**Kick-off: self-driving model racing car kit for teaching**

We sell robotics kits through education dealers. They want a small racing car that students build themselves, then program to map a room, follow lanes and recognise things. We expect to sell 2,000 a year. It is a middle-priced product: cost matters, but the car must last through several classes.

**Needs**
- It steers like a road car, since the lessons teach that. It must follow lane curves of 350 mm radius, measured at the middle of the rear axle.
- It reaches 1 m/s on a level floor and climbs a 10 degree ramp. Nothing hangs lower than 15 mm.
- It survives running head-on into a wall at full speed.
- It measures its own travel in steps of 0.5 mm or finer.
- It sees walls all round, out to 10 m, with an open view.
- A forward camera covers at least 140 degrees and can be set by hand to 60 degrees up or down.
- It runs for 1.5 hours at an average of 18 W.
- One switch cuts all power.

**Limits**
- 280 mm long, 220 mm wide and 220 mm high with aerials up, to fit the classroom lockers.
- 1.7 kg ready to run.
- Dry indoor use on hard floors and mats.

**It must take**
- The Jetson Nano 4 GB developer kit that our lessons are written for: 100 × 80 mm, mounting holes 86 × 58 mm, 10 W at 5 V.
- Our stock charger for 11.1 V packs: 12.6 V, 2 A, with a 4.0 × 1.7 mm barrel plug.

**Assembly**
Students use hand tools only. Soldering, gluing and pressing are finished before packing.

Processes and suppliers are open. Please come back with a layout, the main sizes, and a plain list of anything that falls short.

The designer's answer:

## What the ramp and the wall ask

At the 1.7 kg limit the car weighs 16.7 N. A 10 degree ramp takes 2.9 N, and rolling about 0.5 N more (assumed 3%). On 67 mm tyres that is 3.4 N × 0.0335 m = 0.114 N m at the wheels.

The charger fixes three lithium cells in series. 18 W for 1.5 hours is 27 Wh, or 2.4 Ah at 11.1 V.

## Fitting it all between two axles

| Choice | Taken | Rejected, and why |
|---|---|---|
| Drive | One gear motor per rear wheel | One motor and a differential: 0.114 N m on a 0.076 N m motor, before gear losses |
| Cells | Under the computer | In line with it: a 60 mm holder stretches the wheelbase from 150 to 210 mm and the car to about 303 mm. At 27 degrees of steering the radius grows to 412 mm |
| Tie rod | Ahead of the axle, arms leaning inward | Behind the axle: it would run through the servo. Ahead with arms leaning outward: the balls would lie inside the tyres |
| Springing | None | Sprung axles: more pieces to build, for little gain on flat floors |

The stack rises from a 2 mm chassis plate 19 mm above the floor. The controller board lies at 47 mm, the deck at 98 mm and the scanner's top at 155 mm. The aerials reach 104 mm.

## Two motors, back to back

Each 12 V motor has a 1:19 gearbox and an encoder, 52.5 mm in all. Two of them with a 7 mm gap put the chassis's motor tabs 112 mm apart inside, and the tyres 194 mm apart outside.

The gearbox shaft stands 7 mm off centre. I turn the motor so that its body lies above the shaft. The gearbox then clears the chassis plate by 1 mm; with a central shaft it would cut into the plate.

Each motor needs 0.057 N m on the ramp and is rated at 0.076. Unloaded at 12 V it turns at 526 rpm, or 0.210 m × 8.77 = 1.84 m/s. On a nearly flat pack of 9 V that is 1.38, and rolling drag leaves about 1.33; a 1:30 gearbox would leave only about 0.85. The controller's software must cap the speed at 1.2 m/s, to spare the car when it meets a wall; the model doesn't show that cap yet. The encoder gives 11 × 4 × 19 = 836 counts a turn, or 0.25 mm each.

A brass coupler joins the D shaft to a 12 mm wheel hexagon. The gearbox's own bush carries the wheel.

## Steering with one servo

The servo lies on its side, with a 15 mm arm upright. A short rod drives the left knuckle, and a long rod joins both knuckles. The inner wheel turns 25 to 26 degrees and the outer one 29 to 30. That is the wrong way round for a road car, so the tyres scrub: on the same curve a road car's would stand near 33 degrees inside and 23 outside. It is the price of keeping the rod clear of servo and tyres. To steer like a road car, the tie rod must run behind the axle, with the servo moved forward, clear of it. A layout must still show that the servo and its arm then fit behind the bumper. The model below doesn't have this yet, and its release waits for it.

Turning the wheels at a standstill takes about 8.3 N × 0.8 × 15 mm = 0.10 N m at the kingpins. The rod needs 0.10 / 0.026 = 3.8 N, and the servo 0.06 N m. It is rated at 0.29 and stalls at 0.88.

Each knuckle pivots between the chassis and an upper steering plate 22 mm above it. Two ball bearings carry a steel stub axle. The camera's mast is bent up from the same plate, which saves a bracket.

## Meeting the wall

A foam bumper stands 4.5 mm ahead of the aluminium plate that covers it. Stopping 1.4 kg from the capped 1.2 m/s in 4.5 mm means 1.01 J / 0.0045 m = 224 N on average, or 16 g. The foam's ends are raked 8 degrees to clear the steered tyres; I estimate about 2 mm there.

## Seeing over the stack

The bought scanner reaches 12 m and stands on the deck, so its beam runs 146 mm above the floor. The deck's posts are 40 mm long. With 30 mm the beam would pass within 2 mm of the camera ribbon's arch, and of the lens tilted right up, and both might clip some returning light. With 40 mm the lens stays 10 mm under the beam, and so does the ribbon while the camera is level.

The aerials are 50 mm stubs, perhaps at some cost in radio range; rods of 136 mm would each hide about 5 degrees at the rear. The cooling fan ends 4 mm under the deck, where a notch keeps its air free. The 160 degree camera tilts between the mast's ears. Rubber washers and two thumb screws hold its angle.

## Pieces at 2,000 a year

Laser cutting needs no press tools, so changes stay cheap. The shaped plastics repay their moulds, above all the rims at 8,000 a year.

| Pieces | Material | Process | What it asks of the shape |
|---|---|---|---|
| Chassis, steering plate, tilt plate, servo brackets and arm, bumper plate, deck | aluminium 5052-H32, 2 mm (brackets 1.5) | laser, bend, anodise | inside radius of one thickness; holes beside bends drilled afterwards |
| Rims | ABS | injection moulding, metallic paint | two slides for the tyre's bed |
| Motor lid | ABS | injection moulding | legs lean 3 degrees |
| Knuckles | PA6-GF30 | injection moulding | draft on the arm |
| Tyres | natural rubber | compression moulding | beads stretch 1 mm onto the rim |
| Couplers, front hubs | brass C360 | turned from hexagon bar | round sections within the bar |
| Stub axles | steel 11SMnPb30 | turned, zinc plated | seats allow for the zinc |
| Steering rods | stainless steel 304 | cut from wire, threaded | straight, M3 at both ends |
| Bumper; cell pad | EVA foam | laser; steel-rule die | flat outlines |
| Camera insulator | acrylic | laser | flat |
| Controller board, USB bridge | FR4 | etched, placed, soldered | four and two layers |

Motors, servo, scanner, camera, fan, bearings, ball ends, standoffs and fasteners are bought.

## Power and cables

At full peak the motor bridges draw 2 × 2.9 A. The 6 V 3 A and 5.1 V 5 A converters add 43.5 W / 11.1 V = 3.9 A before losses. That makes about 10 A, from 15 A cells through a 12 A fuse. With losses, and the pack down to 9 V, it is 11.1 A. A slide switch works the main transistor and so cuts every rail.

Ten spring pins meet the computer's header from below, and an upright bridge board joins the USB ports. The motor and servo plugs go in from beneath, through two windows in the chassis. The camera ribbon loops over the mast, the fan's lead leaves at the right, and the scanner's cable drops behind the deck.

## Building it and opening it again

Motors, couplers and lid come first, then servo, knuckles, rods and steering plate. Bumper, pad and controller follow, then computer, camera, deck with scanner, and wheels. The aerial leads are pressed on before the computer module covers the radio card.

Bearings come pressed in, tyres glued and boards soldered. The cells charge in place. Changing them means pulling the three lower plugs and the camera ribbon, then lifting the stack off after four screws from below.

## Check against the brief

| Target | Verdict |
|---|---|
| 280 × 220 × 220 mm | Met: 243 × 194 × 155 |
| 1.7 kg | Met by estimate: 1.4 kg |
| Steers like a road car | Missed in part: the front wheels steer, but the outer one turns further than the inner |
| 350 mm curves | About 280 to 295 mm from the mean wheel angles; to be tested because of scrub. With the tie rod behind the axle, the inner wheel must turn at least 28 degrees, as 150 / (350 − 60) = tan 27.3 |
| 1 m/s | Met by calculation, even on a nearly flat pack: about 1.33 at 9 V, which the controller is to cap at 1.2 |
| 10 degree ramp | Met: 0.057 of 0.076 N m per motor |
| 15 mm clearance | Met: 16.6 under the screw heads |
| Head-on into a wall | To be tested: 16 g average from the capped 1.2 m/s |
| 0.5 mm travel steps | Met: 0.25 |
| 10 m, open view all round | Range met: 12 m. View met with the camera level: the ribbon stays about 11 mm under the beam, the aerials 42 mm. With the camera tilted right up, the ribbon is still to be tried |
| Camera 140 degrees, tilt 60 each way | Tilt met: 81 up, 75 down. Angle met only across the diagonal, at 160; across the width it is about 160 × 0.8 = 128. The buyer must say which counts; 140 across the width needs a wider lens |
| 1.5 hours at 18 W | To be tested; needs cells with at least 2.5 Ah usable |
| One switch | Met for every rail; the cells' own protection circuit stays live |
| Computer and charger | Met: both fit directly |
| Hand tools | Met, with the sub-assemblies above |
| Several classes' use, on floors and mats | To be tested |
| Middle price | Not costed; parts, moulds and packing work must be priced before release |

**Weak spots: the first three stay open, and the rest break no need of the brief**
- With the camera tilted right up, its slack ribbon may rise into the scanner's beam and clip some returning light. Whether it stays below must still be tried.
- The bumper is 134 mm wide, the front tyres 176 mm. A post that catches one wheel with 224 N loads the 4 mm axle to 224 × 10.5 / 6.2 = 380 MPa, which leaves little in hand. It also puts 224 × 15 / 26 = 129 N on the steering rod, over twice what the servo can hold. Either the bumper must reach across the front tyres, or the linkage needs a servo saver and the axle a thicker end.
- Stalled at full lock, the servo pulls its rod with about 126 N, which can bend its brackets past their yield unless the steering plate props them. The plate's slots leave the brackets' tongues up to 1.6 mm of play fore and aft, so the slots must be narrowed or the brackets made 2 mm thick. The result then needs a test.
- Without springs, a wheel can lift on an uneven floor.
- Changing cells is slow.
- The drive is not sealed, which suits dry rooms only.

design.py (build123d, millimetres) builds the pieces and their assembly, and ends with product, the parts list, where each made piece names the folder of its shop programs. Its other words: bodies: what moves as one, the first standing still; joins: how the copies of a body hold; joints: a tree, each at 0 in the pose drawn; holds_by: the pair that keeps a setting, or hand, or load; stops: copies that meet at the end of a range; loops: pins that close a linkage; couples: gears, screws, belts and cables; rolls: how it runs on the floor; cables: drawn only; order: each copy with the way it comes from, and how far; show: about six seconds of the product at work; along: threaded on before the wire is fixed; yearly: how many are made in a year; spec: the ratings, loads, sizes and flows of such a product; drives: what moves each axis. Part 1 of 3:

FILE: design.py
"""Lidar racing-car robot: servo-steered front wheels, two encoder gear motors, GPU computer, camera and scanner.

x is the car's left, y its rear; the origin lies on the floor under the middle of the front axle.
"""

import math

from build123d import *


# ---- Axes
WHEELBASE = 150
TYRE_D = 65  # nominal, at the foot of the tread
TREAD_H = 1
AXLE_Z = TYRE_D / 2 + TREAD_H
FRONT_SEAT_X, REAR_SEAT_X = 74, 83  # where the rims bear on their hubs
KINGPIN_X = 60
STEER_RANGE = (-61, 50)  # of the servo, right and left: the inner wheel turns 25 to 26 degrees, the outer one about 4 more
TILT = 5  # the camera looks down by this much
TILT_RANGE = (-86, 70)  # from there, until its nuts meet the mast

# ---- Sheet and holes; the inside radius of a bend is one thickness
SHEET, THIN = 2, 1.5
M2_CLEAR, M25_CLEAR, M3_CLEAR, M4_CLEAR = 2.2, 2.7, 3.4, 4.2
KINGPIN_HOLE = 3.7

# ---- Chassis
CHASSIS_Z = 19
FLOOR_Z = CHASSIS_Z + SHEET
TAB_X, TAB_R = 56, 20  # inner face and half width of the motor tabs
TAB_SLOT = 6.6  # lets the motor's shaft in from the rear
CHASSIS_NOSE = [(50, -54), (50, -42), (36, -42), (36, -12), (47, -12)]  # under the bumper
CHASSIS_WAIST = [(65, -3), (65, 3), (49, 13), (40, 34), (TAB_X - SHEET, 124)]
CHASSIS_CORNER = 3
PLUG_WINDOWS = [((0, 119.5), (35, 18)), ((11, 43), (22, 13))]  # middle and size: a finger reaches the motor and servo plugs from beneath

# ---- Gear motors, 37 mm with 520 can
GEARBOX_D, GEARBOX_L, CAN_D, CAN_L, ENCODER_L = 37, 22, 33, 22, 8.5
SHAFT_OFF, SHAFT_D, SHAFT_FLAT, SHAFT_L, FLAT_L = 7, 6, 5.5, 21, 12
BOSS_D, BOSS_H, BOSS_HOLE = 12, 6, 12.4
MOTOR_Z = AXLE_Z + SHAFT_OFF
MOTOR_RING = 31  # six M3
MOTOR_HOLES = [(MOTOR_RING / 2 * math.cos(math.radians(a)), MOTOR_RING / 2 * math.sin(math.radians(a))) for a in range(0, 360, 60)]

# ---- Motor lid
LID_R, LID_WALL, LID_L = 18.7, 1.6, 67.4
LID_DRAFT, LID_END_DRAFT = 3, 0.5  # the mould shuts steel on steel along the legs, so they lean 3 degrees
LID_LUG_X, LID_LUG_Y, LID_LUG_W, LID_LUG_T = 22, 23.5, 8, 2  # ahead of the rear axle
LID_NOTCH_W, LID_NOTCH_H = 18, 11  # for the motor leads
LID_ROOT_R = 0.5  # at the lugs and in the notch

# ---- Wheels; a rim's z runs outward from the floor of its hexagon pocket
HEX_AF, HEX_L = 12, 5.5  # 12 mm wheel hexagon
POCKET_AF, POCKET_DEPTH = 12.15, 5
RIM_W, RIM_FACE, RIM_FLOOR = 26, 14, 3
RIM_R, RIM_SEAT_R, RIM_BORE_R, RIM_FLANGE = 26, 24, 22.2, 1.4
RIM_HUB_R, RIM_HUB_TOP, RIM_RECESS_R = 8.6, 4.6, 4.6
SPOKES, SPOKE_ROOT_W, SPOKE_TIP_W, SPOKE_DEPTH = 10, 2.7, 4, 3.2
TYRE_WALL, TYRE_BEAD_W, BEAD_STRETCH = 1.8, 2.6, 1
TREAD_PITCHES, TREAD_CELLS, TREAD_CELL, TREAD_RIB = 20, 4, 2.6, 1.7
SHOULDER_BLOCKS = [[(-1, 5.2), (-1, 2.5), (1, 2.5), (1, 5.2)], [(0, 3.5), (0, 5.2)], [(2, 5.2), (2, 1.5), (0, 1.5)]]  # in cells: round, across
CROWN_BLOCKS = [[(-1, 1.5), (-1, 0.5), (0, 0.5), (0, -0.5), (1, -0.5), (1, -1.5)], [(1, 0.5), (2, 0.5), (2, -0.5), (3, -0.5)]]
COUPLER_D, COUPLER_L, COUPLER_BORE_L, COUPLER_PILOT_D, COUPLER_PILOT_L = 11.8, 19, 13.5, 5.8, 14
SET_SCREW_D, SET_SCREW_L, SET_SCREW_Z = 3, 4, 12.5  # from the coupler's hexagon end
HUB_NOSE_D, HUB_NOSE_L, HUB_BORE = 5.5, 2, 4.1
CHAMFER, HEX_LAND = 0.4, 0.1

# ---- Knuckles, about the point where kingpin and axle cross; x runs outward
INNER_BEARING, OUTER_BEARING = (5, 13, 4), (4, 9, 4)  # 695 and 684: bore, outside, width
KNUCKLE_IN, KNUCKLE_OUT = -7.5, 6.5
KNUCKLE_R_IN, KNUCKLE_R_OUT, KNUCKLE_BORE = 8.3, 6.4, 7.4
KNUCKLE_POST_D, KNUCKLE_PLAY, KNUCKLE_PILOT, KNUCKLE_PILOT_L = 6.4, 0.2, 2.05, 6
SEAT_GRIP = 0.08  # each bearing is also shut in, between its shoulder and the axle's collar or the hub
ARM_IN, ARM_AHEAD, ARM_EYE_D, ARM_LOW, ARM_HIGH = 6, 26, 8.4, -4, 0.5
ARM_ROOT, ARM_DRAFT = (-2.9, 6), 1  # its inner flank clears the steering post at full lock
ARM_RIB_W, ARM_RIB_L, ARM_RIB_H = 2.4, 19, 4  # along the top of its inner flank
AXLE_HEAD_AF, AXLE_HEAD_L, AXLE_COLLAR_D, AXLE_COLLAR_L = 8, 2, 7, 0.5
AXLE_FLOAT = 0.2  # the wheel nut clamps the small inner ring only
AXLE_STEP = KNUCKLE_OUT - OUTER_BEARING[2] - KNUCKLE_IN + AXLE_FLOAT
AXLE_L, AXLE_THREAD_L, AXLE_LEAD, CENTRE_DEPTH = 30.5, 9, 0.15, 1.3
AXLE_PLAY = 0.015  # as turned; with 5 microns of zinc the seats are g5, a push fit
KINGPIN_D, KINGPIN_SHOULDER, KINGPIN_THREAD_L = 3.5, 2.5, 5

# ---- Steering plate, with the camera mast bent up from it
STEER_POST_L = 22
STEER_Z = FLOOR_Z + STEER_POST_L
STEER_POSTS = [(x, y) for x in (45, -45) for y in (-6.5, 6.5)]
STEER_WING = [(33, -1), (42, -11.5), (47, -11.5), (65, -3), (65, 3), (50, 13.5)]
STEER_SLOT, STEER_SLOT_Y = (8, 3.6), 9.2  # for the tongues of the servo's brackets
RELIEF_W, RELIEF_DEPTH = 2, 4
MAST_Y, MAST_W, MAST_NECK_W = -1, 38, 27  # its front face
MAST_SHOULDER_Z, MAST_NECK_Z = 69, 87
PIVOT_Y, PIVOT_Z, MAST_EAR_R = -8, 108.5, 5

# ---- Camera, about its pivot
CAMERA_W, CAMERA_LOW, CAMERA_HIGH = 25, -8.5, 15.5
CAMERA_HOLES = [(x, z) for x in (-10.5, 10.5) for z in (-6.25, 6.25)]  # 21 x 12.5 camera pattern
TILT_BACK, TILT_EAR_R, TILT_SCREW_D = -5.5, 4, 2
TILT_SPAN = CAMERA_W + 4 * SHEET  # the ears stand wide enough to need no reliefs
FRICTION_D, FRICTION_T, FRICTION_SQUEEZE = 2 * TILT_EAR_R, 0.8, 0.1  # a rubber washer between each pair of ears
MAST_SPAN = TILT_SPAN + 2 * (FRICTION_T - FRICTION_SQUEEZE)
INSULATOR_T, CAMERA_PCB = 2, 1
CAMERA_BACK = TILT_BACK - SHEET - INSULATOR_T
RIBBON_W, RIBBON_T, RIBBON_AHEAD = 16, 0.3, 2.2  # 15 ways at 1 mm
RIBBON_WAY = [(-17, 131), (-7, 134.5), (4, 130.5), (11, 117), (11, 106), (6, 90), (2.4, 73), (2.2, 60), (6, 54), (10.5, 59), (13, 70), (17.5, 74)]

# ---- Servo and linkage
SERVO_Y, SERVO_Z = 9, 32  # underside of the lugs; output axis
SERVO_L, SERVO_W, SERVO_AXIS, SERVO_UP, SERVO_DOWN = 40.4, 20, 10.1, 10, 26.7  # standard servo
SERVO_LUGS, SERVO_LUG_T, SERVO_PITCH, SERVO_ROWS = 54.5, 2.5, 49.5, 10
SERVO_MID = SERVO_L / 2 - SERVO_AXIS
SERVO_HOLES_X = [SERVO_MID - SERVO_PITCH / 2, SERVO_MID + SERVO_PITCH / 2]
SPLINE_D, SPLINE_LOW, SPLINE_TOP, HORN_TOP, HORN_D, HORN_SCREW_R = 5.9, 13.5, 17.5, 20, 20, 7  # 25-tooth spline
BRACKET_W, BRACKET_H, BRACKET_FOOT, BRACKET_HOLES_Y = 8.5, 21, 24, (12, 19.5)
TONGUE_W, TONGUE_TOP = 4.5, 23.5
SERVO_ARM_L, SERVO_ARM_TIP_R, SERVO_ARM_BORE = 15, 5.5, 6.5
BALL_D, BALL_FOOT, BALL_TOP = 5.6, 4.2, 2.6
BALL_END_L, BALL_END_THREAD = 15, 9.5
ROD_D, ROD_THREAD_L, DRAG_ROD_L, TIE_ROD_L = 3, 10, 41, 94
SERVO_BALL = Vector(0, SERVO_Y - HORN_TOP - SHEET - BALL_FOOT, SERVO_Z + SERVO_ARM_L)
DRAG_BALL = Vector(KINGPIN_X - ARM_IN, -ARM_AHEAD, AXLE_Z + ARM_HIGH + BALL_FOOT)
LEFT_BALL = Vector(KINGPIN_X - ARM_IN, -ARM_AHEAD, AXLE_Z + ARM_LOW - BALL_FOOT)
RIGHT_BALL = Vector(-LEFT_BALL.X, LEFT_BALL.Y, LEFT_BALL.Z)

# ---- Bumper, about its middle screw
BUMPER_Y, BUMPER_H, BUMPER_PITCH = -48, 20, 42
BUMPER_HOLES = [(x, 0) for x in (-BUMPER_PITCH, 0, BUMPER_PITCH)]
BUMPER_CORNER_X, BUMPER_BACK, BUMPER_PLATE_R, BUMPER_FOAM_R = 49, 6, 13.5, 18
BUMPER_TONGUE_W, BUMPER_TONGUE_Y, BUMPER_NOTCH_R = 73, 16, 6
BUMPER_RAKE = 8  # degrees: the ends fall away from the tyres at full lock
FOAM_HOLE = 6.5

# ---- Cells and pad
CELLS_Y, CELL_PITCH, CELL_D, CELL_L = 80, 19.4, 18.4, 65  # 18650
HOLDER_L, HOLDER_W, HOLDER_H, HOLDER_WALL, RIVET_Z = 76, 60, 21, 2, 15.5
PANEL_W, PANEL_T, HOLDER_RIB = 8.4, 0.5, 1.3
TAG_W, TAG_T, TAG_SLOT_H = 2, 0.4, 7.5
TAG_FOOT_X, TAG_FOOT_W = (36.9, 39.2), 3  # the feet turn outward, where an iron reaches them
HOLDER_SCREWS = [(side * 29, CELLS_Y + side * CELL_PITCH / 2) for side in (1, -1)]
HOLDER_BOSS_D, HOLDER_BOSS_H, HOLDER_PILOT, HOLDER_HOLE = 4.6, 5.6, 1.7, 2.4
PAD_W, PAD_L, PAD_T, PAD_R, PAD_SQUEEZE = 83, 84, 6, 7, 1

# ---- Controller board
BOARD_POST_L, BOARD_T = PAD_T - PAD_SQUEEZE + HOLDER_H, 1.6
BOARD_Z = FLOOR_Z + BOARD_POST_L
BOARD_TOP = BOARD_Z + BOARD_T
BOARD_SIDE = [(40, 17), (40, 100), (51, 106), (51, 131)]
BOARD_CORNER, BOARD_HOLE = 2, 3.2
BOARD_POSTS = [(x, y) for x in (32, -32) for y in (45, 115)]
ANTENNAS, SMA_HOLE = [(45.5, 125.5), (-45.5, 125.5)], 6.5  # SMA, 1/4-36
SPACER_H, SPACER_HOLE, PLUG_GRIP = 8, 3.7, 0.04
SWITCH_AT, SWITCH_THROW = (46.5, 112.2), 3.5
SWITCH_LEGS = [(-5.5, y) for y in (-4.7, 0, 4.7)]
JACK_AT, JACK_L, JACK_H, JACK_AXIS = (-BOARD_SIDE[-1][0], 111.6), 11.5, 6.2, 3.1  # its mouth; for a 4.0 x 1.7 barrel plug
JACK_LEGS = [(10.8, 0), (5.8, 0), (8.3, -3.3)]  # pin, sleeve and switch, from the mouth
VOLUME_AT, DISPLAY_AT, SPEAKER_AT, RESET_AT = (32.5, 31), (0, 124.5), (-26, 30), (25, 123)
DISPLAY_L, DISPLAY_W, DISPLAY_TAPE_T, DISPLAY_GLASS = 30, 11.5, 0.8, 0.7  # 0.91 inch panel
FLEX_WAYS, FLEX_PITCH, FLEX_T, FLEX_LANDS_X = 14, 0.62, 0.1, 8  # its tail, folded under the glass
MOTOR_SOCKETS, SERVO_SOCKET_AT, LIDAR_SOCKET_AT = [(9, 115.5), (-9, 115.5)], (11, 43.5), (-29, 124)
SERVO_WAYS = {"PULSE": "orange plastic", "+6V": "red plastic", "GND": "#5a2a18 plastic"}  # the socket's pins along x, and the wire on each

# ---- Computer: Jetson Nano carrier, 100 x 80 with holes 86 x 58
CARRIER_Z = BOARD_TOP + SPACER_H
CARRIER_TOP = CARRIER_Z + BOARD_T
CARRIER_X, CARRIER_Y = (-40.5, 39.5), (17, 117)
STACK_POSTS = [(x, y) for x in (22, -36) for y in (21, 107)]
HEADER_AT, HEADER_PAIRS, PIN_PITCH = (-7, 107), 20, 2.54  # 40-pin header, with pin 1 toward the ports
HEADER_TAIL, SPRING_PAIRS = 1.4, 5  # its pins stand out under the carrier, and spring pins meet the first ten
SPRING_PINS_AT = (HEADER_AT[0] + (HEADER_PAIRS - SPRING_PAIRS) / 2 * PIN_PITCH, HEADER_AT[1])
PORTS_X, USB_Y, USB_Z = 41, (60, 77), (4.2, 12.6)
VIDEO_Y, NETWORK_Y, MICRO_Y = 41, 94.3, 109.5
MODULE_X, MODULE_Y, MODULE_H, MODULE_T = (-39, 6), (30.2, 99.8), 6, 1.2
MODULE_POSTS = [(-35.5, 33), (-35.5, 97)]
CARD_Y, CARD_W, CARD_L, CARD_Z = 78.3, 11, 15, (0.6, 1.5)  # microSD
SINK_AT, SINK_L, SINK_W, SINK_H, SINK_Z = (-19.5, 65), 58.6, 39.5, 17.3, 8.8
FAN_S, FAN_T, FAN_PITCH, FAN_SEAT, FAN_BLADES = 40, 10, 32, 8.5, 7
FAN_Z = CARRIER_TOP + SINK_Z + SINK_H
FAN_HEADER_AT, CAMERA_SOCKET_Y = (13, 92), 21.5
RADIO_AT, RADIO_Z = (-14, 92), 1.5  # its screw
COAX_SOCKETS, COAX_D, COAX_TAIL = [(6, -2.5), (-6, -2.5)], 1.4, 3.5  # MHF4, from that screw
BRIDGE_X, BRIDGE_W, BRIDGE_H, BRIDGE_T, BRIDGE_FOOT, BRIDGE_CORNER = 47.6, 14.6, 17.5, 1, 2.4, 1
MICRO_Z = BOARD_TOP + 1.5
BRIDGE_SPAN = CARRIER_TOP + USB_Z[0] - MICRO_Z

# ---- Deck and lidar (RPLIDAR A1: posts 56 and 40 wide, 70 apart)
DECK_POST_L = 40  # lifts the scanner's beam clear of the camera and its ribbon
DECK_Z = CARRIER_TOP + DECK_POST_L
DECK_NOTCH_W, DECK_NOTCH_X, DECK_CORNER = 45, 5, 1
LIDAR_Y, LIDAR_POST_L = 56, 26
LIDAR_Z = DECK_Z + SHEET + LIDAR_POST_L
LIDAR_POSTS = [(28, -28), (-28, -28), (20, 42), (-20, 42)]
HEAD_R, HEAD_LOW, HEAD_TOP, LIDAR_BASE_T, SCAN_Z = 35, 9.6, 29, 5.8, 20
HEAD_SCREW_R, HEAD_SCREW_ANGLES = 28, (-90, 45, 135)
LASER_X, RECEIVER_X = -19.5, 17
TERMINAL_X, TERMINAL_Z = 12.5, -20.5  # of its motor
PULLEY_Y, BELT_Z, BELT_D, BELT_HEAD_R, BELT_PULLEY_R = 45.5, 7.9, 1.8, 34.4, 7.8

# ---- Standard fasteners
PAN_HEADS = {2: (4, 1.6, 0.4), 2.5: (5, 2.1, 0.45), 3: (5.6, 2.4, 0.5), 4: (8, 3.1, 0.7)}  # across, high, pitch
NUTS = {2: (4, 1.6), 2.5: (5, 2), 3: (5.5, 2.4), 4: (7, 3.2)}  # across flats, high

UP = (Align.CENTER, Align.CENTER, Align.MIN)
CUT = Mode.SUBTRACT


# ---- Features that several pieces share


def block(xs, ys, zs, mode=Mode.ADD):
    with Locations((min(xs), min(ys), min(zs))):
        Box(abs(xs[1] - xs[0]), abs(ys[1] - ys[0]), abs(zs[1] - zs[0]), align=Align.MIN, mode=mode)


def around(middle, width):
    return middle - width / 2, middle + width / 2


def rounds(d, zs, at=((0, 0),), mode=Mode.ADD):
    with Locations(*[(x, y, min(zs)) for x, y in at]):
        Cylinder(d / 2, abs(zs[1] - zs[0]), align=UP, mode=mode)


def pin(d, start, way, length, mode=Mode.ADD):
    with Locations(Plane(start, z_dir=way)):
        Cylinder(d / 2, length, align=UP, mode=mode)


def outline(points, plane=Plane.XY):
    with BuildSketch(plane) as sketch:
        with BuildLine():
            Polyline(*points, close=True)
        make_face()
    return sketch.sketch


def turned(points, mode=Mode.ADD):
    """Revolves (radius, z) points about z."""
    revolve(outline(points, Plane.XZ), Axis.Z, mode=mode)


def both_sides(points):
    return points + [(-x, y) for x, y in reversed(points)]


def hexagon(af, zs, mode=Mode.ADD, taper=0):
    with BuildSketch(Plane.XY.offset(zs[0])) as sketch:
        RegularPolygon(af / 2, 6, major_radius=False)
    extrude(sketch.sketch, amount=zs[1] - zs[0], taper=taper, mode=mode)


def bend(centre, first, second, length, t):
    """A right-angle bend about centre, between two outward directions."""
    with BuildSketch(Plane(centre, x_dir=first, z_dir=Vector(first).cross(Vector(second)))) as section:
        Circle(2 * t)
        Circle(t, mode=CUT)
        Rectangle(2 * t, 2 * t, align=Align.MIN, mode=Mode.INTERSECT)
    extrude(section.sketch, amount=length / 2, both=True)


def cross_recess(d, top, at=((0, 0),)):
    for x, y in at:
        for a, b in ((d, 0.22 * d), (0.22 * d, d)):
            block(around(x, a), around(y, b), (top - 0.45 * d, top + 0.1), CUT)


def slope(degrees):
    return math.tan(math.radians(degrees))


# ---- Sheet metal


def chassis_floor():
    edge = TAB_X - SHEET
    with BuildSketch() as floor:
        add(outline(both_sides([*CHASSIS_NOSE, *CHASSIS_WAIST, (edge, WHEELBASE + TAB_R)])))
        fillet([v for v in floor.vertices() if v.Y < WHEELBASE], CHASSIS_CORNER)
        with Locations(*chassis_screws()):
            Circle(M3_CLEAR / 2, mode=CUT)
        with Locations((KINGPIN_X, 0), (-KINGPIN_X, 0)):
            Circle(KINGPIN_HOLE / 2, mode=CUT)
        for middle, size in PLUG_WINDOWS:
            with Locations(middle):
                RectangleRounded(*size, CHASSIS_CORNER, mode=CUT)
    return floor.sketch


def bumper_posts():
    return [(x, y + BUMPER_Y) for x, y in BUMPER_HOLES]


def bracket_screws():
    return [(x, SERVO_Y + y) for x in SERVO_HOLES_X for y in BRACKET_HOLES_Y]


def lid_screws():
    return [(x, WHEELBASE - LID_LUG_Y) for x in (LID_LUG_X, -LID_LUG_X)]


def chassis_screws():
    return STEER_POSTS + bumper_posts() + BOARD_POSTS + bracket_screws() + lid_screws()


def motor_tab(holes=MOTOR_HOLES):
    """Seen from the left, with its origin in the middle of the bend's upper end."""
    middle = MOTOR_Z - FLOOR_Z - SHEET
    with BuildSketch() as tab:
        with Locations((0, middle)):
            Circle(TAB_R)
        split(bisect_by=Plane.XZ.offset(-middle), keep=Keep.BOTTOM)
        Rectangle(2 * TAB_R, middle, align=(Align.CENTER, Align.MIN))
        with Locations((0, middle - SHAFT_OFF)):
            Circle(BOSS_HOLE / 2, mode=CUT)
            Rectangle(2 * TAB_R, TAB_SLOT, align=(Align.MIN, Align.CENTER), mode=CUT)
        with Locations(*[(u, middle + v) for u, v in holes]):
            Circle(M3_CLEAR / 2, mode=CUT)
    return tab.sketch


def make_chassis():
    with BuildPart() as chassis:
        extrude(chassis_floor(), amount=SHEET, dir=(0, 0, 1))
        for side in (1, -1):
            bend((side * (TAB_X - SHEET), WHEELBASE, 2 * SHEET), (side, 0, 0), (0, 0, -1), 2 * TAB_R, SHEET)
            extrude(Plane.YZ.shift_origin((0, WHEELBASE, 2 * SHEET)).offset(side * TAB_X) * motor_tab(), amount=SHEET, dir=(side, 0, 0))
    return chassis.part


def steering_floor():
    root, gap = MAST_Y + 2 * SHEET, MAST_W / 2 + RELIEF_W
    with BuildSketch() as floor:
        add(outline(both_sides([(MAST_W / 2, root), (gap, root), (gap, MAST_Y), *STEER_WING])))
        fillet([v for v in floor.vertices() if abs(v.X) > gap + 1], CHASSIS_CORNER)
        with Locations(*[(side * (gap - RELIEF_W / 2), MAST_Y) for side in (1, -1)]):
            SlotOverall(2 * RELIEF_DEPTH + RELIEF_W, RELIEF_W, rotation=90, mode=CUT)
        with Locations(*STEER_POSTS):
            Circle(M3_CLEAR / 2, mode=CUT)
        with Locations((KINGPIN_X, 0), (-KINGPIN_X, 0)):
            Circle(KINGPIN_HOLE / 2, mode=CUT)
        with Locations(*[(x, STEER_SLOT_Y) for x in SERVO_HOLES_X]):
            RectangleRounded(*STEER_SLOT, 1, mode=CUT)
    return floor.sketch


def mast_face():
    """With its origin in the middle of the bend's upper end."""
    foot = STEER_Z + 2 * SHEET
    edge = [(MAST_W / 2, foot), (MAST_W / 2, MAST_SHOULDER_Z), (MAST_NECK_W / 2, MAST_NECK_Z), (MAST_NECK_W / 2, PIVOT_Z + MAST_EAR_R)]
    with BuildSketch() as face:
        add(outline(both_sides([(x, z - foot) for x, z in edge])))
        fillet([v for v in face.vertices() if 1 < v.Y < PIVOT_Z - foot], 12)
        with Locations((0, PIVOT_Z - foot)):
            Rectangle(MAST_SPAN - 2 * SHEET, 2 * MAST_EAR_R)
    return face.sketch


def ear(length, radius, hole=0):
    """A round-ended ear along x, from its root at the origin to its pivot."""
    with BuildSketch() as lug:
        Rectangle(length, 2 * radius, align=(Align.MIN, Align.CENTER))
        with Locations((length, 0)):
            Circle(radius)
        split(bisect_by=Plane.YZ, keep=Keep.TOP)
        if hole:
            with Locations((length, 0)):
                Circle(hole / 2, mode=CUT)
    return lug.sketch


def make_steering_plate():
    height, root = PIVOT_Z - STEER_Z, MAST_Y - SHEET
    with BuildPart() as plate:
        extrude(steering_floor(), amount=SHEET, dir=(0, 0, 1))
        bend((0, MAST_Y + 2 * SHEET, 2 * SHEET), (0, -1, 0), (0, 0, -1), MAST_W, SHEET)
        extrude(Plane((0, MAST_Y, 2 * SHEET), (1, 0, 0), (0, -1, 0)) * mast_face(), amount=SHEET, dir=(0, 1, 0))
        for side in (1, -1):
            bend((side * (MAST_SPAN / 2 - SHEET), root, height), (side, 0, 0), (0, 1, 0), 2 * MAST_EAR_R, SHEET)
            face = Plane((side * MAST_SPAN / 2, root, height), (0, -1, 0), (side, 0, 0))
            extrude(face * ear(root - PIVOT_Y, MAST_EAR_R, M2_CLEAR), amount=SHEET, dir=(side, 0, 0))
    return plate.part


def camera_seat():
    with BuildSketch() as seat:
        with Locations((0, (CAMERA_LOW + CAMERA_HIGH) / 2)):
            RectangleRounded(CAMERA_W, CAMERA_HIGH - CAMERA_LOW, 1)
        with Locations(*CAMERA_HOLES):
            Circle(M2_CLEAR / 2, mode=CUT)
    return seat.sketch


def make_tilt_plate():
    root = TILT_BACK + SHEET
    with BuildPart() as plate:
        extrude(Plane.XZ.offset(-TILT_BACK) * camera_seat(), amount=SHEET, dir=(0, -1, 0))
        for side in (1, -1):
            bend((side * CAMERA_W / 2, root, 0), (side, 0, 0), (0, -1, 0), 2 * TILT_EAR_R, SHEET)
            face = Plane((side * TILT_SPAN / 2, root, 0), (0, 1, 0), (side, 0, 0))
            extrude(face * ear(-root, TILT_EAR_R, TILT_SCREW_D), amount=SHEET, dir=(-side, 0, 0))  # tapped M2
    return plate.part


def make_camera_insulator():
    with BuildPart() as insulator:
        extrude(camera_seat(), amount=INSULATOR_T)
    return insulator.part


def bracket_rows():
    return around(SERVO_Z - FLOOR_Z, SERVO_ROWS)


def bracket_leg(length, holes, tongue=0):
    """With its origin at the end of the bend; length, holes and tongue count from the bracket's outer corner."""
    root = 2 * THIN
    with BuildSketch() as leg:
        Rectangle(BRACKET_W, length - root, align=(Align.CENTER, Align.MIN))
        fillet(leg.vertices().group_by(Axis.Y)[-1], 1)
        if tongue:
            Rectangle(TONGUE_W, tongue - root, align=(Align.CENTER, Align.MIN))
            fillet(leg.vertices().group_by(Axis.Y)[-1], 1)
        with Locations(*[(0, at - root) for at in holes]):
            Circle(M3_CLEAR / 2, mode=CUT)
    return leg.sketch


def make_servo_bracket():
    root = 2 * THIN
    with BuildPart() as bracket:
        extrude(Pos(0, root) * bracket_leg(BRACKET_FOOT, BRACKET_HOLES_Y), amount=THIN, dir=(0, 0, 1))
        bend((0, root, root), (0, -1, 0), (0, 0, -1), BRACKET_W, THIN)
        extrude(Plane.XZ * Pos(0, root) * bracket_leg(BRACKET_H, bracket_rows(), TONGUE_TOP), amount=THIN, dir=(0, 1, 0))
    return bracket.part


def make_servo_arm():
    lean = math.asin((HORN_D / 2 - SERVO_ARM_TIP_R) / SERVO_ARM_L)
    c, s = math.cos(lean), math.sin(lean)
    with BuildPart() as arm:
        with BuildSketch():
            Circle(HORN_D / 2)
            with Locations((0, SERVO_ARM_L)):
                Circle(SERVO_ARM_TIP_R)
            add(outline(both_sides([(HORN_D / 2 * c, HORN_D / 2 * s), (SERVO_ARM_TIP_R * c, SERVO_ARM_L + SERVO_ARM_TIP_R * s)])))
        extrude(amount=SHEET)
        rounds(SERVO_ARM_BORE, (0, SHEET), mode=CUT)
        rounds(M2_CLEAR, (0, SHEET), [(HORN_SCREW_R, 0), (-HORN_SCREW_R, 0)], CUT)
        rounds(M25_CLEAR, (0, SHEET), [(0, SERVO_ARM_L)], CUT)
    return arm.part


def bumper_shape(radius, hole):
    with BuildSketch() as shape:
        with Locations((0, BUMPER_BACK)):
            SlotCenterToCenter(2 * BUMPER_CORNER_X, 2 * radius)
        back = [(BUMPER_CORNER_X, BUMPER_BACK), (BUMPER_CORNER_X + radius, BUMPER_BACK - radius * slope(BUMPER_RAKE)), (BUMPER_CORNER_X + radius, BUMPER_BACK - radius)]
        add(outline(both_sides(back)), mode=Mode.INTERSECT)
        Rectangle(BUMPER_TONGUE_W, BUMPER_TONGUE_Y, align=(Align.CENTER, Align.MIN))
        corners = [v for v in shape.vertices() if v.Y > BUMPER_BACK - 0.1]
        fillet([v for v in corners if v.Y < BUMPER_BACK + 0.1 and abs(v.X) < BUMPER_CORNER_X], BUMPER_NOTCH_R)
        fillet([v for v in shape.vertices() if v.Y > BUMPER_TONGUE_Y - 0.1 or abs(v.X) > BUMPER_CORNER_X + 1], 1)
        with Locations(*BUMPER_HOLES):
            Circle(hole / 2, mode=CUT)
    return shape.sketch


def make_bumper_plate():
    with BuildPart() as plate:
        extrude(bumper_shape(BUMPER_PLATE_R, M3_CLEAR), amount=SHEET, dir=(0, 0, 1))
    return plate.part


def lidar_posts():
    return [(x, y + LIDAR_Y) for x, y in LIDAR_POSTS]


def make_deck():
    with BuildPart() as deck:
        block(CARRIER_X, CARRIER_Y, (0, SHEET))
        block((CARRIER_X[0], DECK_NOTCH_X), around(SINK_AT[1], DECK_NOTCH_W), (0, SHEET), CUT)  # for the fan
        fillet(deck.edges().filter_by(Axis.Z), DECK_CORNER)
        rounds(M25_CLEAR, (0, SHEET), STACK_POSTS + lidar_posts(), CUT)
    return deck.part


# ---- Foam


def make_bumper():
    with BuildPart() as bumper:
        extrude(bumper_shape(BUMPER_FOAM_R, FOAM_HOLE), amount=BUMPER_H, dir=(0, 0, 1))
    return bumper.part


def make_cell_pad():
    with BuildPart() as pad:
        with BuildSketch() as shape:
            with Locations((0, CELLS_Y)):
                RectangleRounded(PAD_W, PAD_L, PAD_R)
            for middle, size in PLUG_WINDOWS:
                with Locations(middle):
                    Rectangle(*size, mode=CUT)
            fillet([v for v in shape.vertices() if abs(v.X) < PAD_W / 2 - PAD_R - 1], CHASSIS_CORNER)
        extrude(amount=PAD_T)
        rounds(FOAM_HOLE, (0, PAD_T), BOARD_POSTS, CUT)
    return pad.part


# ---- Mouldings


def lid_arch(radius, length):
    """The arch over the motors, standing on z = 0, with draft on its legs."""
    middle, a = MOTOR_Z - FLOOR_Z, math.radians(LID_DRAFT)
    y, z = radius * math.cos(a), middle + radius * math.sin(a)
    foot = y + z * slope(LID_DRAFT)
    with BuildPart() as arch:
        with BuildSketch(Plane.YZ):
            with BuildLine():
                Polyline((-y, z), (-foot, 0), (foot, 0), (y, z))
                ThreePointArc((y, z), (0, middle + radius), (-y, z))
            make_face()
        extrude(amount=length / 2, both=True)
    return arch.part


def make_motor_lid():
    height, wall_y = MOTOR_Z - FLOOR_Z + LID_R, LID_R - LID_WALL / 2
    with BuildPart() as lid:
        add(lid_arch(LID_R, LID_L))
        ends = both_sides([(LID_L / 2, 0), (LID_L / 2 - (height + 1) * slope(LID_END_DRAFT), height + 1)])
        extrude(outline(ends, Plane.XZ), amount=height, both=True, mode=Mode.INTERSECT)
        with BuildSketch():
            with Locations(*[(x, -(LID_LUG_Y + wall_y) / 2 + 1) for x in (LID_LUG_X, -LID_LUG_X)]):
                SlotCenterToCenter(LID_LUG_Y - wall_y + 2, LID_LUG_W, rotation=90)
        extrude(amount=LID_LUG_T)
        add(lid_arch(LID_R - LID_WALL, LID_L + 2), mode=CUT)
        notch = both_sides([(LID_NOTCH_W / 2, 0), (LID_NOTCH_W / 2 - 1, LID_NOTCH_H)])
        extrude(outline(notch, Plane.XZ), amount=LID_R + 2, dir=(0, -1, 0), mode=CUT)
        lug_roots = lid.edges().filter_by(Axis.X).filter_by_position(Axis.Z, *around(LID_LUG_T, 0.1))
        notch_corners = lid.edges().filter_by(Axis.Y).filter_by_position(Axis.Z, *around(LID_NOTCH_H, 0.1))
        fillet(lug_roots + notch_corners, LID_ROOT_R)
        rounds(M3_CLEAR, (0, LID_LUG_T), [(x, -LID_LUG_Y) for x in (LID_LUG_X, -LID_LUG_X)], CUT)
    return lid.part


def spoke_curve(below=0):
    """Three points of the dished face, from the hub out to the rim."""
    return [(r, z - below) for r, z in ((RIM_HUB_R - 2, RIM_HUB_TOP - 0.6), (14, 10.6), (RIM_BORE_R + 0.8, RIM_FACE))]


def make_rim():
    back, parting, lip = RIM_FACE - RIM_W, RIM_FACE - SPOKE_DEPTH, RIM_SEAT_R + 0.4
    with BuildPart() as spoke:
        for z in (-1, RIM_FACE + 1):
            grow = (RIM_FACE - z) * slope(1)
            root, tip = SPOKE_ROOT_W / 2 + grow, SPOKE_TIP_W / 2 + grow
            with BuildSketch(Plane.XY.offset(z)):
                Polygon((RIM_RECESS_R + 1, -root), (RIM_R, -tip), (RIM_R, tip), (RIM_RECESS_R + 1, root), align=None)
        loft()
        with BuildSketch(Plane.XZ):
            with BuildLine():
                front, rear = ThreePointArc(*spoke_curve()), ThreePointArc(*spoke_curve(SPOKE_DEPTH))
                Line(front @ 0, rear @ 0)
                Polyline(front @ 1, (lip + 0.4, RIM_FACE), (lip + 0.4, RIM_FACE - 1.2), (RIM_BORE_R + 0.8, RIM_FACE - 1.2), rear @ 1)
            make_face()
        revolve(axis=Axis.Z, mode=Mode.INTERSECT)
    with BuildPart() as rim:
        turned([(RIM_BORE_R + 0.3, back), (RIM_R, back), (RIM_R, back + RIM_FLANGE), (RIM_SEAT_R, back + RIM_FLANGE + 0.4),
                (RIM_SEAT_R, RIM_FACE - RIM_FLANGE - 0.4), (RIM_R, RIM_FACE - RIM_FLANGE), (RIM_R, RIM_FACE), (lip, RIM_FACE),
                (lip - 0.4, RIM_FACE - 0.8), (RIM_BORE_R + 0.5, RIM_FACE - 1), (RIM_BORE_R, parting)])
        turned([(0, -POCKET_DEPTH), (RIM_HUB_R - 0.15, -POCKET_DEPTH), (RIM_HUB_R, RIM_FLOOR + 0.3), (RIM_RECESS_R + 1.2, RIM_HUB_TOP),
                (RIM_RECESS_R + 0.2, RIM_HUB_TOP), (RIM_RECESS_R, RIM_FLOOR), (0, RIM_FLOOR)])
        with PolarLocations(0, SPOKES):
            add(spoke.part)
        hexagon(POCKET_AF, (0, -POCKET_DEPTH), CUT, taper=-0.6)
        rounds(M4_CLEAR, (0, RIM_FLOOR), mode=CUT)
    return rim.part


def tyre_hollow():
    r, half = TYRE_D / 2 - TYRE_WALL, RIM_W / 2 - RIM_FLANGE - 0.4
    bead = half - TYRE_BEAD_W
    with BuildPart() as hollow:
        with BuildSketch(Plane.XZ) as section:
            side = [(0, bead), (RIM_R, bead), (RIM_R + 1.6, half - 0.2), (r, half - 0.2)]
            Polygon(*[(u, -v) for u, v in side], *reversed(side), align=None)
            fillet(section.vertices().group_by(Axis.X)[-1], 2.5)
        revolve(axis=Axis.Z)
    return hollow.part


def tread_pitch():
    r, half = TYRE_D / 2 + TREAD_H, RIM_W / 2 - 0.4
    with BuildPart() as envelope:
        with BuildSketch(Plane.XZ) as section:
            with Locations((RIM_R + 2, 0)):
                Rectangle(r - RIM_R - 2, 2 * half, align=(Align.MIN, Align.CENTER))
            fillet(section.vertices().group_by(Axis.X)[-1], 2.2)
        revolve(axis=Axis.Z)
    turned_round = [[(-u, -v) for u, v in way] for way in SHOULDER_BLOCKS]
    with BuildPart() as pitch:
        for way in SHOULDER_BLOCKS + turned_round + CROWN_BLOCKS:
            middle = (min(u for u, v in way) + max(u for u, v in way)) / 2
            a = 2 * math.pi / TREAD_PITCHES * middle / TREAD_CELLS
            with BuildSketch(Plane(((r - 4) * math.cos(a), (r - 4) * math.sin(a), 0), (-math.sin(a), math.cos(a), 0), (math.cos(a), math.sin(a), 0))):
                for (u0, v0), (u1, v1) in zip(way, way[1:]):
                    with Locations((((u0 + u1) / 2 - middle) * TREAD_CELL, (v0 + v1) / 2 * TREAD_CELL)):
                        Rectangle(abs(u1 - u0) * TREAD_CELL + TREAD_RIB, abs(v1 - v0) * TREAD_CELL + TREAD_RIB)
            extrude(amount=5)
        add(envelope.part, mode=Mode.INTERSECT)
    return pitch.part


def tyre_casing():
    """The tyre's outside, filled to the axis."""
    r, half = TYRE_D / 2, RIM_W / 2
    ridge = lambda at: [(at - 0.3, half), (at, half + 0.2), (at + 0.3, half)]
    side = [(0, half - RIM_FLANGE - 0.4), (RIM_SEAT_R, half - RIM_FLANGE - 0.4), (RIM_R, half - RIM_FLANGE), (RIM_R, half), *ridge(RIM_R + 1.4), *ridge(RIM_R + 2.8), (r, half)]
    with BuildPart() as casing:
        with BuildSketch(Plane.XZ) as section:
            Polygon(*[(u, -v) for u, v in side], *reversed(side), align=None)
            fillet(section.vertices().group_by(Axis.X)[-1], 3)
        revolve(axis=Axis.Z)
        pitch = tread_pitch()
        with PolarLocations(0, TREAD_PITCHES):
            add(pitch)
    return casing.part


def make_tyre():
    with BuildPart() as tyre:
        add(tyre_casing())
        add(tyre_hollow(), mode=CUT)
        rounds(2 * RIM_SEAT_R - BEAD_STRETCH, around(0, RIM_W), mode=CUT)  # as moulded: the beads are stretched onto the rim, and glued
    return tyre.part


def make_tyre_insert():
    with BuildPart() as insert:
        rounds(TYRE_D - 2 * TYRE_WALL - 0.2, around(0, 17))
        rounds(2 * RIM_SEAT_R + 0.1, around(0, 17), mode=CUT)
    return insert.part


def knuckle_bore():
    """Both bearing seats with their shoulders and lead-ins, and the passage between them."""
    inner, outer = (INNER_BEARING[1] - SEAT_GRIP) / 2, (OUTER_BEARING[1] - SEAT_GRIP) / 2
    a, b = KNUCKLE_IN + INNER_BEARING[2], KNUCKLE_OUT - OUTER_BEARING[2]
    with BuildPart() as bore:
        revolve(outline([(KNUCKLE_IN, 0), (KNUCKLE_IN, inner + CHAMFER), (KNUCKLE_IN + CHAMFER, inner), (a, inner), (a, inner - 1), (a + 1.6, KNUCKLE_BORE / 2 + 0.1),
                         (b, KNUCKLE_BORE / 2), (b, outer), (KNUCKLE_OUT - CHAMFER, outer), (KNUCKLE_OUT, outer + CHAMFER), (KNUCKLE_OUT, 0)]), Axis.X)
    return bore.part


def knuckle_ends():
    return FLOOR_Z + KNUCKLE_PLAY - AXLE_Z, STEER_Z - KNUCKLE_PLAY - AXLE_Z


def arm_rib():
    root, tip = ARM_ROOT[0] + 0.3, ARM_ROOT[0] + 0.3 - ARM_IN * ARM_RIB_L / ARM_AHEAD
    with BuildPart() as rib:
        plan = outline([(root, 0), (tip, -ARM_RIB_L), (tip + ARM_RIB_W, -ARM_RIB_L), (root + ARM_RIB_W, 0)], Plane.XY.offset(ARM_HIGH))
        extrude(plan, amount=ARM_RIB_H, dir=(0, 0, 1), taper=ARM_DRAFT)
        extrude(outline([(0, ARM_HIGH), (0, ARM_HIGH + ARM_RIB_H), (-ARM_RIB_L, ARM_HIGH)], Plane.YZ), amount=ARM_AHEAD, both=True, mode=Mode.INTERSECT)
    return rib.part


def make_left_knuckle():
    low, high = knuckle_ends()
    with BuildPart() as knuckle:
        revolve(outline([(KNUCKLE_IN, 0), (KNUCKLE_IN, KNUCKLE_R_IN), (-3.4, KNUCKLE_R_IN), (0.5, KNUCKLE_R_OUT), (KNUCKLE_OUT, KNUCKLE_R_OUT), (KNUCKLE_OUT, 0)]), Axis.X)
        post = KNUCKLE_POST_D / 2
        turned([(0, low), (post - 0.3, low), (post, 0), (post - 0.3, high), (0, high)])
        with BuildSketch() as arm:
            inner, outer = ARM_ROOT
            add(outline([(inner, 0), (inner - ARM_IN, -ARM_AHEAD), (ARM_EYE_D / 2 - ARM_IN, -ARM_AHEAD), (outer, 0)]))
            with Locations((-ARM_IN, -ARM_AHEAD)):
                Circle(ARM_EYE_D / 2)
        extrude(arm.sketch, amount=ARM_HIGH, dir=(0, 0, 1))
        extrude(arm.sketch, amount=-ARM_LOW, dir=(0, 0, -1), taper=ARM_DRAFT)
        add(arm_rib())
        rounds(M25_CLEAR, (ARM_LOW, ARM_HIGH), [(-ARM_IN, -ARM_AHEAD)], CUT)
        add(knuckle_bore(), mode=CUT)
        rounds(KNUCKLE_PILOT, (0, high), mode=CUT)  # the kingpins form their own threads
        rounds(KNUCKLE_PILOT, (low, low + KNUCKLE_PILOT_L), mode=CUT)
    return knuckle.part


def make_right_knuckle():
    with BuildPart() as knuckle:
        add(mirror(make_left_knuckle(), Plane.YZ, mode=Mode.PRIVATE))
    return knuckle.part


# ---- Turned pieces and rods


def hexagon_ends(af, zs):
    """Turned chamfers that take the corners off a hexagon."""
    r, more = af / 2 - HEX_LAND, 1.2
    turned([(0, zs[0]), (r, zs[0]), (r + more, zs[0] + more), (r + more, zs[1]), (0, zs[1])], Mode.INTERSECT)


def make_coupler():
    r, bore = COUPLER_D / 2, SHAFT_D / 2
    with BuildPart() as coupler:
        hexagon(HEX_AF, (0, HEX_L))
        hexagon_ends(HEX_AF, (0, HEX_L))
        turned([(0, HEX_L), (r, HEX_L), (r, COUPLER_L - CHAMFER), (r - CHAMFER, COUPLER_L), (0, COUPLER_L)])
        turned([(0, COUPLER_L), (bore + CHAMFER, COUPLER_L), (bore, COUPLER_L - CHAMFER), (bore, COUPLER_L - COUPLER_BORE_L), (0, COUPLER_L - COUPLER_BORE_L)], CUT)
        rounds(COUPLER_PILOT_D, (COUPLER_L - COUPLER_PILOT_L, COUPLER_L), mode=CUT)
        rounds(4, (0, COUPLER_L), mode=CUT)  # tapped M4 for the wheel screw
        pin(SET_SCREW_D, (0, 0, SET_SCREW_Z), (0, 1, 0), r, CUT)  # tapped M3 for the set screw
    return coupler.part


def make_wheel_hub():
    with BuildPart() as hub:
        hexagon(HEX_AF, (0, HEX_L))
        hexagon_ends(HEX_AF, (0, HEX_L))
        rounds(HUB_NOSE_D, (HEX_L, HEX_L + HUB_NOSE_L))  # bears on the inner ring only
        rounds(HUB_BORE, (0, HEX_L + HUB_NOSE_L), mode=CUT)
    return hub.part


def make_stub_axle():
    big, small = (INNER_BEARING[0] - AXLE_PLAY) / 2, (OUTER_BEARING[0] - AXLE_PLAY) / 2
    with BuildPart() as axle:
        hexagon(AXLE_HEAD_AF, (-AXLE_COLLAR_L - AXLE_HEAD_L, -AXLE_COLLAR_L))
        rounds(AXLE_COLLAR_D, (-AXLE_COLLAR_L, 0))
        turned([(0, 0), (big, 0), (big, AXLE_STEP - AXLE_LEAD), (big - AXLE_LEAD, AXLE_STEP), (small, AXLE_STEP), (small, AXLE_L - CHAMFER), (small - CHAMFER, AXLE_L), (0, AXLE_L)])  # its end is M4
        turned([(0, AXLE_L), (CENTRE_DEPTH * slope(30), AXLE_L), (0, AXLE_L - CENTRE_DEPTH)], CUT)  # centre hole
    return axle.part


def steering_rod(length):
    with BuildPart() as rod:
        rounds(ROD_D, around(0, length))  # M3 at both ends
        chamfer(rod.edges().filter_by(GeomType.CIRCLE), CHAMFER)
    return rod.part


def make_drag_rod():
    return steering_rod(DRAG_ROD_L)


def make_tie_rod():
    return steering_rod(TIE_ROD_L)


# ---- Circuit boards


def board_outline():
    with BuildSketch() as board:
        add(outline(both_sides(BOARD_SIDE)))
        fillet(board.vertices(), BOARD_CORNER)
    return board.sketch


def make_controller_board():
    with BuildPart() as board:
        extrude(board_outline(), amount=BOARD_T, dir=(0, 0, 1))
        rounds(BOARD_HOLE, (0, BOARD_T), BOARD_POSTS, CUT)
        rounds(SPACER_HOLE, (0, BOARD_T), STACK_POSTS, CUT)
        rounds(SMA_HOLE, (0, BOARD_T), ANTENNAS, CUT)
        rounds(HOLDER_HOLE, (0, BOARD_T), HOLDER_SCREWS, CUT)
    return board.part


def bridge_outline():
    with BuildSketch() as board:
        with Locations((0, BRIDGE_H / 2 - BRIDGE_FOOT)):
            RectangleRounded(BRIDGE_W, BRIDGE_H, BRIDGE_CORNER)
    return board.sketch


def make_usb_bridge():
    with BuildPart() as board:
        extrude(bridge_outline(), amount=BRIDGE_T)
    return board.part


# ---- Bought: drives


def make_gear_motor():
    middle, end = [(0, SHAFT_OFF)], -GEARBOX_L - CAN_L
    with BuildPart() as motor:
        rounds(GEARBOX_D, (-GEARBOX_L, 0), middle)
        chamfer(motor.edges().group_by(Axis.Z)[-1], 0.9)
        rounds(CAN_D, (end, -GEARBOX_L), middle)
        fillet(motor.edges().group_by(Axis.Z)[0], 1.5)
        rounds(BOSS_D, (0, BOSS_H))
        rounds(SHAFT_D + 0.04, (-BOSS_H, BOSS_H), mode=CUT)
        rounds(3, (-4, 0), [(u, v + SHAFT_OFF) for u, v in MOTOR_HOLES], CUT)
    return motor.part


def make_motor_encoder():
    middle, end = [(0, SHAFT_OFF)], -GEARBOX_L - CAN_L
    with BuildPart() as encoder:
        rounds(10, (end - 1.5, end), middle)
        rounds(CAN_D - 1, (end - 3.1, end - 1.5), middle)  # board
        rounds(14, (end - ENCODER_L, end - 3.1), middle)  # magnet, 11 pole pairs
        block((-7, 7), (SHAFT_OFF - 14, SHAFT_OFF - 9), (end - ENCODER_L, end - 3.1))  # six-way socket with its plug
        block((8, 9.5), (SHAFT_OFF - 2, SHAFT_OFF + 2), (end - 7, end - 3.1))  # Hall sensors
        block((-2, 2), (SHAFT_OFF + 8, SHAFT_OFF + 9.5), (end - 7, end - 3.1))
    return encoder.part


def make_motor_shaft():
    with BuildPart() as shaft:
        rounds(SHAFT_D - 0.02, (0.1 - BOSS_H, SHAFT_L))
        chamfer(shaft.edges().group_by(Axis.Z)[-1], CHAMFER)
        block(around(0, SHAFT_D), (SHAFT_FLAT - SHAFT_D / 2, SHAFT_D), (SHAFT_L - FLAT_L, SHAFT_L), CUT)
    return shaft.part

def make_servo():
    with BuildPart() as case:
        block(around(SERVO_MID, SERVO_L), around(0, SERVO_W), (-SERVO_DOWN, SERVO_UP))
        fillet(case.edges().filter_by(Axis.Z), 1)
        for z in (-3, -21):  # seams between lid, middle and floor
            with BuildSketch(Plane.XY.offset(z)):
                with Locations((SERVO_MID, 0)):
                    Rectangle(SERVO_L + 1, SERVO_W + 1)
                    Rectangle(SERVO_L - 0.6, SERVO_W - 0.6, mode=CUT)
            extrude(amount=0.3, mode=CUT)
        with BuildSketch():
            with Locations((SERVO_MID, 0)):
                RectangleRounded(SERVO_LUGS, SERVO_W - 1, 1.5)
            with Locations(*[(x, y) for x in SERVO_HOLES_X for y in around(0, SERVO_ROWS)]):
                Circle(2, mode=CUT)
        extrude(amount=SERVO_LUG_T)
        rounds(SERVO_W - 2, (SERVO_UP, SERVO_UP + 2))
        block((0, 22), (-7, 7), (SERVO_UP, SERVO_UP + 2))
        rounds(13, (SERVO_UP, SPLINE_LOW))
        rounds(SPLINE_D + 0.1, (SERVO_UP, SPLINE_LOW), mode=CUT)
        rounds(3.4, (-SERVO_DOWN, 1 - SERVO_DOWN), [(SERVO_MID + x, y) for x in (-17.5, 17.5) for y in (-7.4, 7.4)], CUT)  # case screws
    return case.part


def spline_section():
    with BuildSketch() as section:
        Polygon(*[((SPLINE_D / 2 - 0.25 * (k % 2)) * math.cos(k * math.pi / 25), (SPLINE_D / 2 - 0.25 * (k % 2)) * math.sin(k * math.pi / 25)) for k in range(50)], align=None)
    return section.sketch


def make_servo_output():
    with BuildPart() as output:
        rounds(SPLINE_D, (SERVO_UP + 0.1, SPLINE_LOW))
        extrude(Plane.XY.offset(SPLINE_LOW) * spline_section(), amount=SPLINE_TOP - SPLINE_LOW)
        rounds(3, (SPLINE_TOP - 5, SPLINE_TOP), mode=CUT)
    return output.part


def make_servo_horn():
    with BuildPart() as horn:
        rounds(HORN_D, (SPLINE_TOP, HORN_TOP))
        rounds(9, (SPLINE_LOW + 0.5, SPLINE_TOP))
        extrude(Plane.XY.offset(SPLINE_LOW) * spline_section(), amount=SPLINE_TOP - SPLINE_LOW, mode=CUT)
        rounds(3.2, (SPLINE_TOP, HORN_TOP), mode=CUT)
        with PolarLocations(HORN_SCREW_R, 4):
            rounds(2, (SPLINE_TOP, HORN_TOP), mode=CUT)
    return horn.part


def make_ball_end():
    with BuildPart() as end:
        rounds(8.4, around(0, 3.2))
        revolve(outline([(3, 0), (3, 1.5), (6, 2.5), (BALL_END_L, 2.5), (BALL_END_L, 0)]), Axis.X)
        Sphere(BALL_D / 2 + 0.03, mode=CUT)
        pin(ROD_D, (BALL_END_L, 0, 0), (-1, 0, 0), BALL_END_THREAD, CUT)
    return end.part


def make_ball():
    with BuildPart() as ball:
        Sphere(BALL_D / 2)
        turned([(0, -BALL_FOOT), (2.6, -BALL_FOOT), (2.6, 0.8 - BALL_FOOT), (1.8, 1.5 - BALL_FOOT), (1.8, BALL_TOP), (0, BALL_TOP)])
        rounds(2.6, around(0, 10), mode=CUT)
    return ball.part


def bearing_ring(size, parting, inner):
    bore, outside, width = size
    with BuildPart() as ring:
        if inner:
            rounds(parting, (0, width))
            rounds(bore, (0, width), mode=CUT)
            chamfer(ring.edges().filter_by(GeomType.CIRCLE).sort_by(SortBy.RADIUS)[:2], 0.15)
        else:
            race = (outside + parting) / 2
            rounds(outside, (0, width))
            rounds(parting + 0.1, (0, width), mode=CUT)
            rounds(race, (0, 0.3), mode=CUT)
            rounds(race, (width - 0.3, width), mode=CUT)
    return ring.part


# ---- Bought: lidar, about its head's axis, on the underside of its base


def make_lidar_base():
    tail = [(x, PULLEY_Y) for x in (12.5, -12.5)]
    with BuildPart() as base:
        with BuildSketch():
            with BuildLine():
                ThreePointArc((-6, -34.7), (0, -35.2), (6, -34.7))
                for side in (1, -1):
                    Line((side * 6, -34.7), (side * 28.6, -32))
                    ThreePointArc((side * 28.6, -32), (side * 31, -30.9), (side * 32.2, -28.5))
                    ThreePointArc((side * 32.2, -28.5), (side * 35.2, 0), (side * 21.4, 46))
                ThreePointArc((21.4, 46), (0, 61.5), (-21.4, 46))
            make_face()
        extrude(amount=LIDAR_BASE_T)
        rounds(46, (-6, 0))
        rounds(42, (-1.5, LIDAR_BASE_T), mode=CUT)  # bearing seat
        rounds(38, (-6, 0), mode=CUT)
        rounds(32.4, (0, 2), [(0, PULLEY_Y)], CUT)  # motor seat
        block(around(0, 40), (PULLEY_Y + 10.5, PULLEY_Y + 17), (0, 2), CUT)  # the skirt ends short of the tail
        rounds(6.4, (0, LIDAR_BASE_T), [(0, PULLEY_Y)], CUT)
        for x, y in LIDAR_POSTS + tail:  # sunk screw heads
            rounds(5, (LIDAR_BASE_T - 0.8, LIDAR_BASE_T), [(x, y)], CUT)
            rounds(4.4, (LIDAR_BASE_T - 0.8, LIDAR_BASE_T - 0.3), [(x, y)])
        cross_recess(2.6, LIDAR_BASE_T - 0.3, LIDAR_POSTS + tail)
    return base.part


def make_lidar_bearing():
    with BuildPart() as bearing:
        rounds(42, (-1.5, 5.5))
        rounds(30.06, (-1.5, 5.5), mode=CUT)
    return bearing.part


def make_lidar_board():
    with BuildPart() as board:
        with BuildSketch(Plane.XY.offset(-7.2)):
            with Locations((0, 5)):
                RectangleRounded(50, 45, 4)
        extrude(amount=1.2)
        rounds(20, (-6, 3))  # fixed coil of the rotary transformer
        rounds(8, (-6, 3), mode=CUT)
        rounds(3, (-6, 2))  # light receiver of the data link
    return board.part


def make_lidar_sockets():
    with BuildPart() as sockets:
        block((-8, -2), (4, 16), (-11.4, -7.2))  # to the controller
        block((14, 20), (19, 26), (-12, -7.2))  # to the motor
    return sockets.part


def make_lidar_motor():
    with BuildPart() as motor:
        rounds(32, (-17, 2))
        fillet(motor.edges().group_by(Axis.Z)[0], 1)
        turned([(15.7, -15.4), (16, -15.4), (16, -15), (15.7, -15)], CUT)  # seam of the end cap
        rounds(22, (-19, -17))
        for x in (TERMINAL_X, -TERMINAL_X):
            block(around(x, 3), (-1, 5), (-19.5, -17))
            block(around(x, 0.6), around(0, 2), (TERMINAL_Z - 0.8, -17))
        rounds(6.2, (2, 4))
        rounds(2.06, (-5, 4), mode=CUT)
    return motor.part


def make_lidar_pulley():
    with BuildPart() as pulley:
        rounds(17.8, (BELT_Z - 1.7, BELT_Z + 2))
        rounds(18, around(BELT_Z, BELT_D + 0.04), mode=CUT)
        rounds(2 * BELT_PULLEY_R - BELT_D, around(BELT_Z, BELT_D + 0.04))
        turned([(2.5, BELT_Z + 1), (5.8, BELT_Z + 1), (5.8, BELT_Z + 2), (2.5, BELT_Z + 2)], CUT)
        with PolarLocations(0, 3):
            block((2, 6), around(0, 1.2), (BELT_Z + 1, BELT_Z + 1.5))  # ribs
        rounds(2, (-4.9, BELT_Z + 2.1))  # motor shaft
    return pulley.part


def make_lidar_turntable():
    low, groove, floor = LIDAR_BASE_T + 0.4, BELT_D / 2 + 0.02, BELT_HEAD_R - BELT_D / 2
    with BuildPart() as table:
        turned([(11, -2.5), (15.6, -2.5), (15.6, -1.6), (15, -1.6), (15, 5.6), (17, 5.6), (17, low), (HEAD_R, low), (HEAD_R, BELT_Z - groove), (floor, BELT_Z - groove),
                (floor, BELT_Z + groove), (HEAD_R, BELT_Z + groove), (HEAD_R, HEAD_LOW), (11, HEAD_LOW)])
    return table.part


def head_screws():
    return [(HEAD_SCREW_R * math.cos(math.radians(a)), HEAD_SCREW_R * math.sin(math.radians(a))) for a in HEAD_SCREW_ANGLES]


def make_lidar_cap():
    with BuildPart() as cap:
        turned([(0, HEAD_TOP), (HEAD_R - 0.3, HEAD_TOP), (HEAD_R, HEAD_LOW), (0, HEAD_LOW)])
        fillet(cap.edges().group_by(Axis.Z)[-1], 0.8)
        rounds(2 * HEAD_R - 3.4, (HEAD_LOW, HEAD_TOP - 1.5), mode=CUT)
        rounds(7, (HEAD_LOW, HEAD_TOP - 1), head_screws())
        rounds(4.8, (HEAD_TOP - 3, HEAD_TOP), head_screws(), CUT)
        cross_recess(2.4, HEAD_TOP - 3, head_screws())
        turned([(14.4, HEAD_TOP), (14.4, HEAD_TOP - 0.3), (14.9, HEAD_TOP - 0.3), (14.9, HEAD_TOP)], CUT)
        pin(8.6, (LASER_X, -18, SCAN_Z), (0, -1, 0), HEAD_R, CUT)  # laser window
        with BuildSketch(Plane.XZ.offset(18)):
            with Locations((RECEIVER_X, SCAN_Z)):
                Circle(8)
                Rectangle(16, 10.5, mode=Mode.INTERSECT)
        extrude(amount=HEAD_R, mode=CUT)  # receiver window
    return cap.part


def make_lidar_optics():
    with BuildPart() as optics:
        block((-26, 26), (-17, -9), (HEAD_LOW, HEAD_TOP - 3))  # optical bench
        block((-20, 20), (-9, 14), (HEAD_LOW + 2, HEAD_LOW + 3.2))  # sensor board
        pin(8, (LASER_X, -17, SCAN_Z), (0, -1, 0), 6)  # laser
        pin(3, (LASER_X, -21, SCAN_Z), (0, -1, 0), 3, CUT)
        pin(13, (RECEIVER_X - 1, -17, SCAN_Z), (0, -1, 0), 6)  # lens
        pin(9, (RECEIVER_X - 1, -22, SCAN_Z), (0, -1, 0), 2, CUT)
    return optics.part


def make_lidar_belt():
    a = math.asin((BELT_HEAD_R - BELT_PULLEY_R) / PULLEY_Y)
    head = (BELT_HEAD_R * math.cos(a), BELT_HEAD_R * math.sin(a))
    pulley = (BELT_PULLEY_R * math.cos(a), PULLEY_Y + BELT_PULLEY_R * math.sin(a))
    with BuildPart() as belt:
        with BuildLine() as middle:
            Line(head, pulley)
            ThreePointArc(pulley, (0, PULLEY_Y + BELT_PULLEY_R), (-pulley[0], pulley[1]))
            Line((-pulley[0], pulley[1]), (-head[0], head[1]))
            ThreePointArc((-head[0], head[1]), (0, -BELT_HEAD_R), head)
        with BuildSketch(Plane((*head, 0), z_dir=(-math.sin(a), math.cos(a), 0))):
            Circle(BELT_D / 2)
        sweep(path=middle.wire())
    return belt.part
